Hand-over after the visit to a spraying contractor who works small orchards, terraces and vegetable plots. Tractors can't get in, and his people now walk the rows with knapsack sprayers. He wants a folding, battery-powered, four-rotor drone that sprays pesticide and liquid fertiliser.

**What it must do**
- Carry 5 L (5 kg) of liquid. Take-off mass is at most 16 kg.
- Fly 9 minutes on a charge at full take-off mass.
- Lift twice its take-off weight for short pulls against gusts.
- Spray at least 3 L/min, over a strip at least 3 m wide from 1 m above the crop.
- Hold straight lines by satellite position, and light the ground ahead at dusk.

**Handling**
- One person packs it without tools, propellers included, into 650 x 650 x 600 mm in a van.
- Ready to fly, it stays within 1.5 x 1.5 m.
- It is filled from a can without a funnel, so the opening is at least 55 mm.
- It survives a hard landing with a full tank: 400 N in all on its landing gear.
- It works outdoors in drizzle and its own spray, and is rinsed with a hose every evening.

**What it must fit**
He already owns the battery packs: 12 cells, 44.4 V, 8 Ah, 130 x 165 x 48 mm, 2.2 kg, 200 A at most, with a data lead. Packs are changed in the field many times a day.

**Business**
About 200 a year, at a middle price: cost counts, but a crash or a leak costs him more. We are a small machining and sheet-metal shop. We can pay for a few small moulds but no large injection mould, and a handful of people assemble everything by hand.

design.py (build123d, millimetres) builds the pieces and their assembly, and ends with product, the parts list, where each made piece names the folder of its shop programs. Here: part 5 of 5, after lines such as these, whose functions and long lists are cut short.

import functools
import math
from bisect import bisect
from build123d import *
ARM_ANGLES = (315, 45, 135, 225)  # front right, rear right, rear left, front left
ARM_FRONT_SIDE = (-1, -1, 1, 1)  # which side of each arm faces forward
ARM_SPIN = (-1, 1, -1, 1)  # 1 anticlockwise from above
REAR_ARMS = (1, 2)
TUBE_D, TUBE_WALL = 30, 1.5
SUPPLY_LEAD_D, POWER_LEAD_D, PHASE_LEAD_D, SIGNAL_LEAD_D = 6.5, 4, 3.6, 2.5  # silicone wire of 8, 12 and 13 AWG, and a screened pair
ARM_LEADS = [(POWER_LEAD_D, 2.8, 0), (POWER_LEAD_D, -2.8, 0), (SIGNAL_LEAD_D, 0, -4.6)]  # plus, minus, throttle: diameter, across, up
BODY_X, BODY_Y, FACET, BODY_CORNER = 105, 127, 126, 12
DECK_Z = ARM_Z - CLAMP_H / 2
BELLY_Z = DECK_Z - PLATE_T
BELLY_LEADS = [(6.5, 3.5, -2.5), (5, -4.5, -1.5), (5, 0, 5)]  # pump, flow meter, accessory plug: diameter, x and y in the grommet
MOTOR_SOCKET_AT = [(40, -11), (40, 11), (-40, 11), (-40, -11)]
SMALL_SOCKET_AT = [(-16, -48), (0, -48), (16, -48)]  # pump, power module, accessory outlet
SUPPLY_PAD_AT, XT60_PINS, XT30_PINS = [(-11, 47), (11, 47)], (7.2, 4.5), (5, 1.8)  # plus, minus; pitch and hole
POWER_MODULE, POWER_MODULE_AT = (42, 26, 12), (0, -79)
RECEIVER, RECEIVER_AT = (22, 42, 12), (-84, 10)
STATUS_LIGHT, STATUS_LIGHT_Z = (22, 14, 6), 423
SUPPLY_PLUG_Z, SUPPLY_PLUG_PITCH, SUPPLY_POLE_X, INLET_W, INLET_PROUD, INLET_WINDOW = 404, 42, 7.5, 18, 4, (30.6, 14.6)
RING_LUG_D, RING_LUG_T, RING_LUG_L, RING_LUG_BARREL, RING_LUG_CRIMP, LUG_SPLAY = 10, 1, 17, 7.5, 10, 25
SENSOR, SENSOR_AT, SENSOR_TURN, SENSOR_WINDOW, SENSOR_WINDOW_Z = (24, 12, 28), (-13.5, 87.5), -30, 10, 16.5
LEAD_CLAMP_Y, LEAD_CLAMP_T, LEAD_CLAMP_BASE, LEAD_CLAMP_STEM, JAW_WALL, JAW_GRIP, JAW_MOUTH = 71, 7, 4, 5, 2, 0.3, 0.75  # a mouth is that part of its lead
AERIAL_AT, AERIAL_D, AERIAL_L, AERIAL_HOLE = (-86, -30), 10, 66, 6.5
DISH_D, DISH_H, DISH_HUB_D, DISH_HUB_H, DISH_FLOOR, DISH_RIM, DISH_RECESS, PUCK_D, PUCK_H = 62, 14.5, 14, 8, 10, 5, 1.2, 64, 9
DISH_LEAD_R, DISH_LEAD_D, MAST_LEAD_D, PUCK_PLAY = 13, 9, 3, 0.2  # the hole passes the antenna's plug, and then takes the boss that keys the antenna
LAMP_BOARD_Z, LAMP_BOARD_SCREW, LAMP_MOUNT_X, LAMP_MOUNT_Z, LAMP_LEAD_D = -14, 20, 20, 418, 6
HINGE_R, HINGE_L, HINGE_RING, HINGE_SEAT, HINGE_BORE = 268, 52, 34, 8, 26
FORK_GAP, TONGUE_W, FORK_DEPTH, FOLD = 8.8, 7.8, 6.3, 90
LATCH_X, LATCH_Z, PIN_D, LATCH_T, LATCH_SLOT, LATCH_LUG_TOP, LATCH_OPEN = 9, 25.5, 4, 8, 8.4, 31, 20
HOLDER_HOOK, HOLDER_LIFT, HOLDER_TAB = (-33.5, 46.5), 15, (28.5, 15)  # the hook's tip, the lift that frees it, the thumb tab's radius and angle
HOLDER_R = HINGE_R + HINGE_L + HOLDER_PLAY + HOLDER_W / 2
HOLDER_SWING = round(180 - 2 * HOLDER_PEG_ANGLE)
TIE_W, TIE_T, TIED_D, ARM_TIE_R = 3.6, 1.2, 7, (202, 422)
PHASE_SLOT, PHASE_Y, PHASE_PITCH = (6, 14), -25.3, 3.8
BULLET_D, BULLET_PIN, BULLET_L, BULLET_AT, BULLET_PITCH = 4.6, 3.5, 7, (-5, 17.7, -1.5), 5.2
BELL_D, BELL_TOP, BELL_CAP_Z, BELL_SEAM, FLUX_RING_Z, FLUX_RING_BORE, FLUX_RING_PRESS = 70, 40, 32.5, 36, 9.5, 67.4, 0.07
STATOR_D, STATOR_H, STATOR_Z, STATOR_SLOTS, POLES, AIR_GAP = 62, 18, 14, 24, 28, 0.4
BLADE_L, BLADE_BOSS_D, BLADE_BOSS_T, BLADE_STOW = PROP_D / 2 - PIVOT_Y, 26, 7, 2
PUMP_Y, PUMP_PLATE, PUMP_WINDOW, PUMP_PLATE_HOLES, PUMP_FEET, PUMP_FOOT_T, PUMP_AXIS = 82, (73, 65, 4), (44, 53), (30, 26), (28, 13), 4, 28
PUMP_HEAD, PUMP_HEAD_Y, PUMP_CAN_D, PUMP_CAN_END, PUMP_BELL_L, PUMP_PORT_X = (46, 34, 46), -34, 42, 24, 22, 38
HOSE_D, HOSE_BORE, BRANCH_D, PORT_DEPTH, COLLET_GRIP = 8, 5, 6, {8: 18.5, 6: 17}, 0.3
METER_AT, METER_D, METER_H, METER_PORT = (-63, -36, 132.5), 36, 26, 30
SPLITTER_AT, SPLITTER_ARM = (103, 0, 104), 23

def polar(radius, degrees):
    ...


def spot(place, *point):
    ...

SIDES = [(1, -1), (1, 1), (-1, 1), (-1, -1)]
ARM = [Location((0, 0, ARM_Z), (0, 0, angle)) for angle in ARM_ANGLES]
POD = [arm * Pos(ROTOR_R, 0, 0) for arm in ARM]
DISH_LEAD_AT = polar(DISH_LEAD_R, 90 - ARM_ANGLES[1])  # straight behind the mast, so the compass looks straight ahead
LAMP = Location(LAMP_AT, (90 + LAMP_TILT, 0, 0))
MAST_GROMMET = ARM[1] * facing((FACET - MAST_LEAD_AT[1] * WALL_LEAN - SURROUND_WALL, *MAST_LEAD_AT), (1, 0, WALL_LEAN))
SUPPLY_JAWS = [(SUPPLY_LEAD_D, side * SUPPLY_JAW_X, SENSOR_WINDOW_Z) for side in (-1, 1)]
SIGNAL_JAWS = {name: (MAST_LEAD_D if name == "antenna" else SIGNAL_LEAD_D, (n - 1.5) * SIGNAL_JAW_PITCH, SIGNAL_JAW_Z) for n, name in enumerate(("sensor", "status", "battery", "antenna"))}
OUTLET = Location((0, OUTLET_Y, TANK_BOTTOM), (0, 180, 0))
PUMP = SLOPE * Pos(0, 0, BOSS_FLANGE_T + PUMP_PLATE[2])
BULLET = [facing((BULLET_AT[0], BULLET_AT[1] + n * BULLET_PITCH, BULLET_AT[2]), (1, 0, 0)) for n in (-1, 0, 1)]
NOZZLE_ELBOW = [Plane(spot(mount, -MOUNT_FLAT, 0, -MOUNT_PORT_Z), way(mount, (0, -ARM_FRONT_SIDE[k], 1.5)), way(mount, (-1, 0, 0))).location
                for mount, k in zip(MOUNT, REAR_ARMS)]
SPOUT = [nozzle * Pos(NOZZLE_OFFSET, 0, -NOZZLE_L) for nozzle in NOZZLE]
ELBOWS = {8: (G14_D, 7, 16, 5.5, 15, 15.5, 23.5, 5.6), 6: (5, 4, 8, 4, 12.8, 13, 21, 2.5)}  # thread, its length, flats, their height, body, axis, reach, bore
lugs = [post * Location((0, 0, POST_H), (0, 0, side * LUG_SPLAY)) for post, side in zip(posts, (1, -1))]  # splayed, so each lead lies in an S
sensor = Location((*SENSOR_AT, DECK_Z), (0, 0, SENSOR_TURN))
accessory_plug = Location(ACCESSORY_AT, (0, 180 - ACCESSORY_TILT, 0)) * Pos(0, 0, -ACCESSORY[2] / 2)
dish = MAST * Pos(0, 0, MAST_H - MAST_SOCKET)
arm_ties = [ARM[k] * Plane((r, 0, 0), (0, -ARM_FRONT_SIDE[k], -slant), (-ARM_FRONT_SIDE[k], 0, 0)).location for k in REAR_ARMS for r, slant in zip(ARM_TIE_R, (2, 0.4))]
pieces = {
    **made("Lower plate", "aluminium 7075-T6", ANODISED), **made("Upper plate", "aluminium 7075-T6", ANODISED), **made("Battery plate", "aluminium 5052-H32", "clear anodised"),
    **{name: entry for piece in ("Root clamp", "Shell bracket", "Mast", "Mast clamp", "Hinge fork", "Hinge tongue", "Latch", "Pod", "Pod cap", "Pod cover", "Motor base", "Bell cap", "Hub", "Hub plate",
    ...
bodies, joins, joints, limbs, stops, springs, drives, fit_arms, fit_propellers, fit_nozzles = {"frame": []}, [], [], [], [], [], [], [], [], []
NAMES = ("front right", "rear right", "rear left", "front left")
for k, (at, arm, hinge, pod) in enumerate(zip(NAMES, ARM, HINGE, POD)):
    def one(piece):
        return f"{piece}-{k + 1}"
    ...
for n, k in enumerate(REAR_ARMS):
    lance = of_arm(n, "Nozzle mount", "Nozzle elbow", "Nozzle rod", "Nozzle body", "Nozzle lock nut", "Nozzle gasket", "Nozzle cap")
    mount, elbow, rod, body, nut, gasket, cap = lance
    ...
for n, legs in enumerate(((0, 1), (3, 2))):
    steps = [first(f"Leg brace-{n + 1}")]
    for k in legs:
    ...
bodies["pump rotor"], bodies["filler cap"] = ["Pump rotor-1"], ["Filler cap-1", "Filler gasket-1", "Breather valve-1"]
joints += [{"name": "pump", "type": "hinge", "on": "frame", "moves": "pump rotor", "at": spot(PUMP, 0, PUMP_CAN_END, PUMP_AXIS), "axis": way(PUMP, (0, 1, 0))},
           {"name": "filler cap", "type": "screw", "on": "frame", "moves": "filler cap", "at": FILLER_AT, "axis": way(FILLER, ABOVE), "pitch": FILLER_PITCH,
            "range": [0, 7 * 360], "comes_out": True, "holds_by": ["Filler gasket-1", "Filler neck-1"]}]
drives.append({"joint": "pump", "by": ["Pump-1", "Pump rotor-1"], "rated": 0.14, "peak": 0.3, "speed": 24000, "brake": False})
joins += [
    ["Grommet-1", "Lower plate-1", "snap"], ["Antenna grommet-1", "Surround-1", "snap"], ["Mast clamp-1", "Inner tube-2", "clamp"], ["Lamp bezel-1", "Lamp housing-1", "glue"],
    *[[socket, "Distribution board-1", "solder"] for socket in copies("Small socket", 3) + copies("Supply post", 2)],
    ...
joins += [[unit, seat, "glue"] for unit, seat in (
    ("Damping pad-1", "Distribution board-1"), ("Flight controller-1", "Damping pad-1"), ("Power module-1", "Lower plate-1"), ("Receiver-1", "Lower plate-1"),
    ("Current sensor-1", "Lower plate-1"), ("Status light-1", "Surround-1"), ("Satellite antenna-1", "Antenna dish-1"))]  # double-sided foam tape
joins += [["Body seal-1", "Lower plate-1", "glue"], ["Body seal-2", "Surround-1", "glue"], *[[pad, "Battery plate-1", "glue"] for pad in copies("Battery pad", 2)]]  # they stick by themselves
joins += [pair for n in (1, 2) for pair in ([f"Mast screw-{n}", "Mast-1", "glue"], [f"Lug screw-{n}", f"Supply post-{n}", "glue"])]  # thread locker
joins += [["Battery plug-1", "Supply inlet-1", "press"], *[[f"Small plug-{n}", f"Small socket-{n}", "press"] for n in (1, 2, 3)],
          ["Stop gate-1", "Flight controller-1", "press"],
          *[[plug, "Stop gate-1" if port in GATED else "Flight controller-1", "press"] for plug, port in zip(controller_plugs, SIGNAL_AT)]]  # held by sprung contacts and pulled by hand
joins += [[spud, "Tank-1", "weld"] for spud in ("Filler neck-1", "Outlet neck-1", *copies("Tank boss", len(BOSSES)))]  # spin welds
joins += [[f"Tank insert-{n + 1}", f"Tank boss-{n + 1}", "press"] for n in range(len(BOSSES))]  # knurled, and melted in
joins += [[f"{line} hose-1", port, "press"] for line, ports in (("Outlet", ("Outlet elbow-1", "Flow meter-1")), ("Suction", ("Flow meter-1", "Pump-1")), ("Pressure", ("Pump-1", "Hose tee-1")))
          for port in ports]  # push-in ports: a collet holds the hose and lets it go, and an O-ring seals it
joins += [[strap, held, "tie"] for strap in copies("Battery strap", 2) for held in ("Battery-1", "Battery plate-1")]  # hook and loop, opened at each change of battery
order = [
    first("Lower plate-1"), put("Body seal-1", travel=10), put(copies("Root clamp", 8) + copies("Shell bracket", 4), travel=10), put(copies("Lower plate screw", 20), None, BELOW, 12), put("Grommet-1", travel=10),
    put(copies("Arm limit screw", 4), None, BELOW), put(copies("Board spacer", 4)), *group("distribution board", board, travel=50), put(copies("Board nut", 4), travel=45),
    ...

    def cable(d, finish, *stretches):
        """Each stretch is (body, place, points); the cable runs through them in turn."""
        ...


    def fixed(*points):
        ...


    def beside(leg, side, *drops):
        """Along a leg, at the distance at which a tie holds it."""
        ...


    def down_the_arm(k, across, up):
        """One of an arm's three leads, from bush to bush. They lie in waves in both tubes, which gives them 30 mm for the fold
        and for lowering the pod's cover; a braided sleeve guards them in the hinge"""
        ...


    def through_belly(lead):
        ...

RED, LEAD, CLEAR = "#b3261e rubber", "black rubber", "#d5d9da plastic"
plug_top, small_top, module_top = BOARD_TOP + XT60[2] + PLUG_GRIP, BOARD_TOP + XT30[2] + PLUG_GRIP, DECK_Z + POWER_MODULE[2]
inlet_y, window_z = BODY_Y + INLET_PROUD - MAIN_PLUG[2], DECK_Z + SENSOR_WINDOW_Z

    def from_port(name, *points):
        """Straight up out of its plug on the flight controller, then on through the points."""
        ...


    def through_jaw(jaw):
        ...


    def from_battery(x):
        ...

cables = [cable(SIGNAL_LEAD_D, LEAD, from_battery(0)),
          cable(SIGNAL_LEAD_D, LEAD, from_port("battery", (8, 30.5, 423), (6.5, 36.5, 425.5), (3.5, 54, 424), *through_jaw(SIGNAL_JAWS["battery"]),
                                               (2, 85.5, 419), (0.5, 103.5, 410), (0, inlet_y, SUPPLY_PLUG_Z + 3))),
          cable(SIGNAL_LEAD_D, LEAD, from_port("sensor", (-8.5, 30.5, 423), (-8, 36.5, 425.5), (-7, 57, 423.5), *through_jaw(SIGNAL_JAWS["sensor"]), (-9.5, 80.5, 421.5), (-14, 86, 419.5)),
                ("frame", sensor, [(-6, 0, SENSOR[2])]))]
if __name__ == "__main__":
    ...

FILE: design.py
    for pole, finish, lug, (_, x, _) in zip((-1, 1), (RED, LEAD), lugs, SUPPLY_JAWS):  # each lead inside lies in an S, which gives it slack
        sweep = [(u, LEAD_CLAMP_Y + pole * v, window_z) for u, v in (polar(x, angle) for angle in range(-20, 21, 10))]
        window = [(-pole * u, v, window_z) for u, v, _ in (spot(sensor, 0, side * (SENSOR[1] / 2 + 1), 0) for side in (-1, 1))]
        cables += [cable(SUPPLY_LEAD_D, finish, from_battery(pole * SUPPLY_POLE_X)),
                   cable(SUPPLY_LEAD_D, finish, fixed((*spot(lug, 0, RING_LUG_L, 0)[:2], window_z), *sweep, *window,
                                                      *[(pole * SUPPLY_POLE_X, inlet_y - back, SUPPLY_PLUG_Z) for back in (4, 0)]))]
    loops = [[(36, -25, 24), (37, -20, 33), (39, -11, 36), (42, -2, 31), (47, 1, 7)], [(30, -8, 26), (30, 8, 24), (40, 13, 10), (50, 6, 3), (54, 4, 1)]]  # from a motor plug to its arm's bush
    for k, (at, arm, pod, (sx, sy), socket) in enumerate(zip(NAMES, ARM, POD, SIDES, MOTOR_SOCKET_AT)):
        hand = sx * sy
        for pole, finish in ((1, RED), (-1, LEAD)):
            x, y, (d, n, up) = socket[0], socket[1] + pole * XT60_PINS[0] / 2, ARM_LEADS[pole * sx < 0]
            cables.append(cable(d, finish, fixed((x, y, plug_top), (x, y, plug_top + 4)), ("frame", arm, [(r, hand * across, z) for r, across, z in loops[n * hand > 0]]), *down_the_arm(k, n, up)))
        d, n, up = ARM_LEADS[2]
        cables.append(cable(d, LEAD, from_port(at, *[(sx * x, sy * y, z) for x, y, z in ((11, 10.7, 430), (16, 14.7, 432.6), (21, 18.7, 430), (28, 24.5, 418), (34, 32.5, 411))]), *down_the_arm(k, n, up)))
        for n, bullet in zip((-1, 0, 1), BULLET):  # each phase lead lies in a half turn, long enough to be plugged in with the cover off
            y, (x_end, y_end, z) = PHASE_Y - n * PHASE_PITCH, spot(bullet, 0, 0, BULLET_L)
            sweep_r = 19 + 4.2 * n
            cables.append(cable(PHASE_LEAD_D, LEAD, (f"{at} arm", pod, [(-4, y, STATOR_Z - 2), (0, y, 6.5), (1, y + 0.5, 4.5), (*polar(sweep_r + 2, -65), z - 0.5),
                                                                         *[(*polar(sweep_r, angle), z) for angle in (-10, 19)], (*polar(sweep_r - 1, 50), z), (x_end, y_end, z)])))
    (pump_x, small_y), _, (spare_x, _) = SMALL_SOCKET_AT
    module_y, nose_y = POWER_MODULE_AT[1], POWER_MODULE_AT[1] - POWER_MODULE[1] / 2
    pump_sleeve = [fixed((-6, -92, 420), (1, -106, 409), *through_belly(0), (14, -97, 365), (45, -76, 359), (74, -66, 354), (87, -73, 343), (68, -87, 338), (26, -80, 351), (-40, -72, 343),
                         (-88, -64, 338), (-103, -30, 337), (-101, 45, 338), (-104, 68, 337), (-118, 82, 325), (-137, 89, 299), (-142, 80, 287)),
                   beside(2, -90, 120, 128, 150), fixed((-164, 78, 210), (-138, 78, 191), (-90, 82, 188), (-50, 88, 178)), ("frame", PUMP, [(PUMP_CAN_D / 2, 12, PUMP_AXIS)])]
    cables += [
        cable(3.5, RED, fixed((0, small_y, small_top), (0, small_y - 1, small_top + 6), (0, small_y - 13, small_top + 15), (0, module_y + 6, small_top + 3), (0, module_y + 5, module_top))),
        cable(2.5, LEAD, from_port("module", (8.5, -31.5, 423.5), (8, -39.5, 424.5), (7.5, -53, 417.5), (7, -67, 404), (7, module_y + 8, module_top))),
        cable(3, LEAD, fixed((0, module_y - 6, module_top), (0, module_y - 7, module_top + 11), (2, nose_y - 4, LAMP_MOUNT_Z + 5), (2, nose_y - 18, LAMP_MOUNT_Z + 4), (0, -BODY_Y + 3, LAMP_MOUNT_Z), (0, -BODY_Y - 8, LAMP_MOUNT_Z)),
              ("frame", LAMP, [(0, 0, LAMP_BOARD_Z)])),
        cable(2.5, LEAD, from_port("receiver", (-12.5, 0, 430), (-20, 0, 432.5), (-40, 0, 419), (-67, 0, 400.5), (RECEIVER_AT[0] + RECEIVER[0] / 2, 0, DECK_Z + 8))),
        cable(1.5, LEAD, fixed((RECEIVER_AT[0], RECEIVER_AT[1] - RECEIVER[1] / 2, DECK_Z + 8), (-85, -18, DECK_Z + 12), (-86, -25, DECK_Z + 16), (AERIAL_AT[0], AERIAL_AT[1], DECK_Z + 11), (*AERIAL_AT, BELLY_Z + 8))),
        cable(2.5, LEAD, from_port("status", (-7.5, 22, 423.5), (-6, 28.5, 426), (-3, 52.5, 424), *through_jaw(SIGNAL_JAWS["status"]), (0, BODY_Y - 12, STATUS_LIGHT_Z), (0, BODY_Y, STATUS_LIGHT_Z))),
        cable(MAST_LEAD_D, LEAD, from_port("antenna", (9, 22.5, 424.5), (9, 31.5, 428), (7.5, 54, 424.5), *through_jaw(SIGNAL_JAWS["antenna"]), (11.5, 82.5, 422), (26.5, 91.5, 421), (43.5, 98, 419.5)),
              ("frame", MAST_GROMMET, [(0, 0, z) for z in (-8, -1.5, 5, 13)]), ("frame", ARM[1], [(FACET + 26, 29, 14), (FACET + 34, 19, 30)]),
              ("frame", dish, [(*polar(DISH_LEAD_R - 4, 90 - ARM_ANGLES[1]), z) for z in (-40, -20)] + [(*DISH_LEAD_AT, z) for z in (0, DISH_HUB_H)])),
        cable(BELLY_LEADS[0][0], LEAD, fixed((pump_x, small_y, small_top), (pump_x, small_y - 3, small_top + 8), (pump_x + 2, small_y - 20, small_top + 14)), *pump_sleeve),
        cable(SIGNAL_LEAD_D, LEAD, from_port("pump", (-7, -24, 425), (-5, -33.5, 428.5), (-4.5, -45.5, 429), (-7, -74.5, 425)), *pump_sleeve),  # the pump's throttle
        cable(BELLY_LEADS[1][0], LEAD, from_port("meter", (-9, -35, 427.5), (-9.5, -46, 430), (-9.5, -62.5, 424), (-9, -79, 416.5)),
              fixed((-7, -96, 408), (-5, -106, 402), *through_belly(1), (-14, -94, 356), (-45, -81, 338), (-90, -72, 332),
                    (-110, -34, 329), (-112, 45, 328), (-120, 80, 305), (-138, 82, 262), (-154, 80, 222), (-149, 62, 188), (-112, 26, 162), (-80, -14, 152)),
              ("frame", Pos(METER_AT), [(-8, 8, METER_H / 2)])),
        cable(BELLY_LEADS[2][0], LEAD, fixed((spare_x, small_y, small_top), (spare_x, small_y - 3, small_top + 8), (spare_x - 3, small_y - 20, small_top + 12), (6, -91, 414), *through_belly(2),
                             (12, -88, 369), (68, -72, 372), (86, -15, 368), (108, 32, 356), (134, 48, 333), (153, 60, 303)), beside(1, 0, 122, 142), ("frame", accessory_plug, [(0, 0, -14), (0, 0, 0)]))]
    tee_port = [(SPLITTER_AT[0] + side * SPLITTER_ARM, *SPLITTER_AT[1:]) for side in (1, -1)]
    branches = [[fixed(tee_port[0], (140, 1, 104), (166, 22, 106), (185, 52, 112), (190, 61, 124)), beside(1, 180, 268, 260, 190)],
                [fixed(tee_port[1], (55, 0, 104), (-20, 14, 107), (-70, 22, 121), (-122, 36, 143), (-160, 54, 150), (-173, 61, 162)), beside(2, 180, 222, 214, 180)]]
    for k, branch, elbow, inner_tie, outer_tie in zip(REAR_ARMS, branches, NOZZLE_ELBOW, arm_ties[::2], arm_ties[1::2]):
        sx, far, tied, (axis, reach) = SIDES[k][0], -ARM_FRONT_SIDE[k], (TUBE_D + TIED_D) / 2, ELBOWS[BRANCH_D][5:7]
        cables.append(cable(BRANCH_D, CLEAR, *branch, fixed((sx * 134, 76, 254), (sx * 122, 90, 300), (sx * 114, 102, 350)), ("frame", ARM[k], [(174, far * 6, -29)]), ("frame", inner_tie, [(tied, 0, 0)]),
                            ("frame", ARM[k], [(HINGE_R - HINGE_L, far * 11, -19), (HINGE_R - 25, far * 17, -24)]),
                            (f"{NAMES[k]} arm", ARM[k], [(HINGE_R + 22, far * 24, -20), (HOLDER_R, far * 28, -9), (380, far * 21, -7)]), (f"{NAMES[k]} arm", outer_tie, [(tied, 0, 0)]),
                            (f"{NAMES[k]} arm", POD[k], [(-88, far * 22, -13), (-66, far * 25, -16), (-34, far * 30, -27)]), (f"{NAMES[k]} arm", elbow, [(reach + 12, 0, axis), (reach, 0, axis)])))

    def all_arms(joint, value):
        return {f"{at} {joint}": value for at in NAMES}

    product = {
        "name": "Folding four-rotor crop sprayer, 5 L",
        "yearly": 200,
        "pieces": pieces, "bodies": bodies, "joins": joins, "joints": joints, "limbs": limbs, "stops": stops, "springs": springs, "drives": drives, "cables": cables, "order": order,
        "tools": [{"on": "Tank-1", "at": [0, -15, 245], "payload_kg": 5}],
        "balances": True,
        "carries": [{"on": ["Tank-1"], "newtons": 50}],
        # the flux ring's seat on the bell cap carries the motor's torque
        "tolerances": {piece: {"features": [{"at": [d / 2, 0, (BELL_CAP_Z + BELL_SEAM) / 2], "size": band}]}
                       for piece, d, band in (("Bell cap", FLUX_RING_BORE + FLUX_RING_PRESS, "js6"), ("Flux ring", FLUX_RING_BORE, "H6"))},
        "show": [
            {"move": all_arms("latch", LATCH_OPEN), "seconds": 0.2}, {"move": all_arms("fold", FOLD), "seconds": 0.9}, {"move": all_arms("fold", 0), "seconds": 0.9},
            {"move": all_arms("latch", 0), "seconds": 0.2}, {"move": all_arms("hook", HOLDER_LIFT), "seconds": 0.2}, {"move": all_arms("holder", HOLDER_SWING), "seconds": 0.5},
            {"move": all_arms("hook", 0), "seconds": 0.1},
            {"move": {**all_arms("blade 1", -90 - BLADE_STOW), **all_arms("blade 2", 90 + BLADE_STOW)}, "seconds": 0.8}, {"light": True, "seconds": 0.2},
            {"move": {**{f"{at} rotor": 1800 * spin for at, spin in zip(NAMES, ARM_SPIN)}, "pump": 1800}, "seconds": 3, "steady": True}],
        "spec": {"grams": 9400,
                 "volts": 44.4, "watts": 1900, "run_hours": 0.15,
                 "loads": [*[{"on": f"Hub-{k + 1}", "newtons": 80, "way": [0, 0, 1]} for k in range(4)],  # twice the 16 kg at take-off
                           *[{"on": f"Skid-{n}", "newtons": 200, "way": [0, 0, 1]} for n in (1, 2)],  # a landing at 2.8 g, full
                           {"in": "Tank-1", "bar": 0.035}],  # the head of its liquid, and the 20 mbar at which the breather lifts in the sun
                 "flows": [{"of": "water", "bar": 0.03, "in": spot(OUTLET, 0, 0, 2), "out": spot(PUMP, 10, PUMP_HEAD_Y, PUMP_AXIS), "bore": 4},  # tank to pump
                           {"of": "water", "bar": 4, "in": spot(PUMP, -10, PUMP_HEAD_Y, PUMP_AXIS), "out": spot(Pos(SPLITTER_AT), SPLITTER_ARM - 2, 0, 0), "bore": 3},  # pump to tee
                           *[{"of": "water", "bar": 4, "in": spot(elbow, ELBOWS[BRANCH_D][6] - 2, 0, ELBOWS[BRANCH_D][5]), "out": spot(spout, 0, 0, -8), "bore": 2}
                             for elbow, spout in zip(NOZZLE_ELBOW, SPOUT)]]},  # each lance, 1.8 L/min
    }
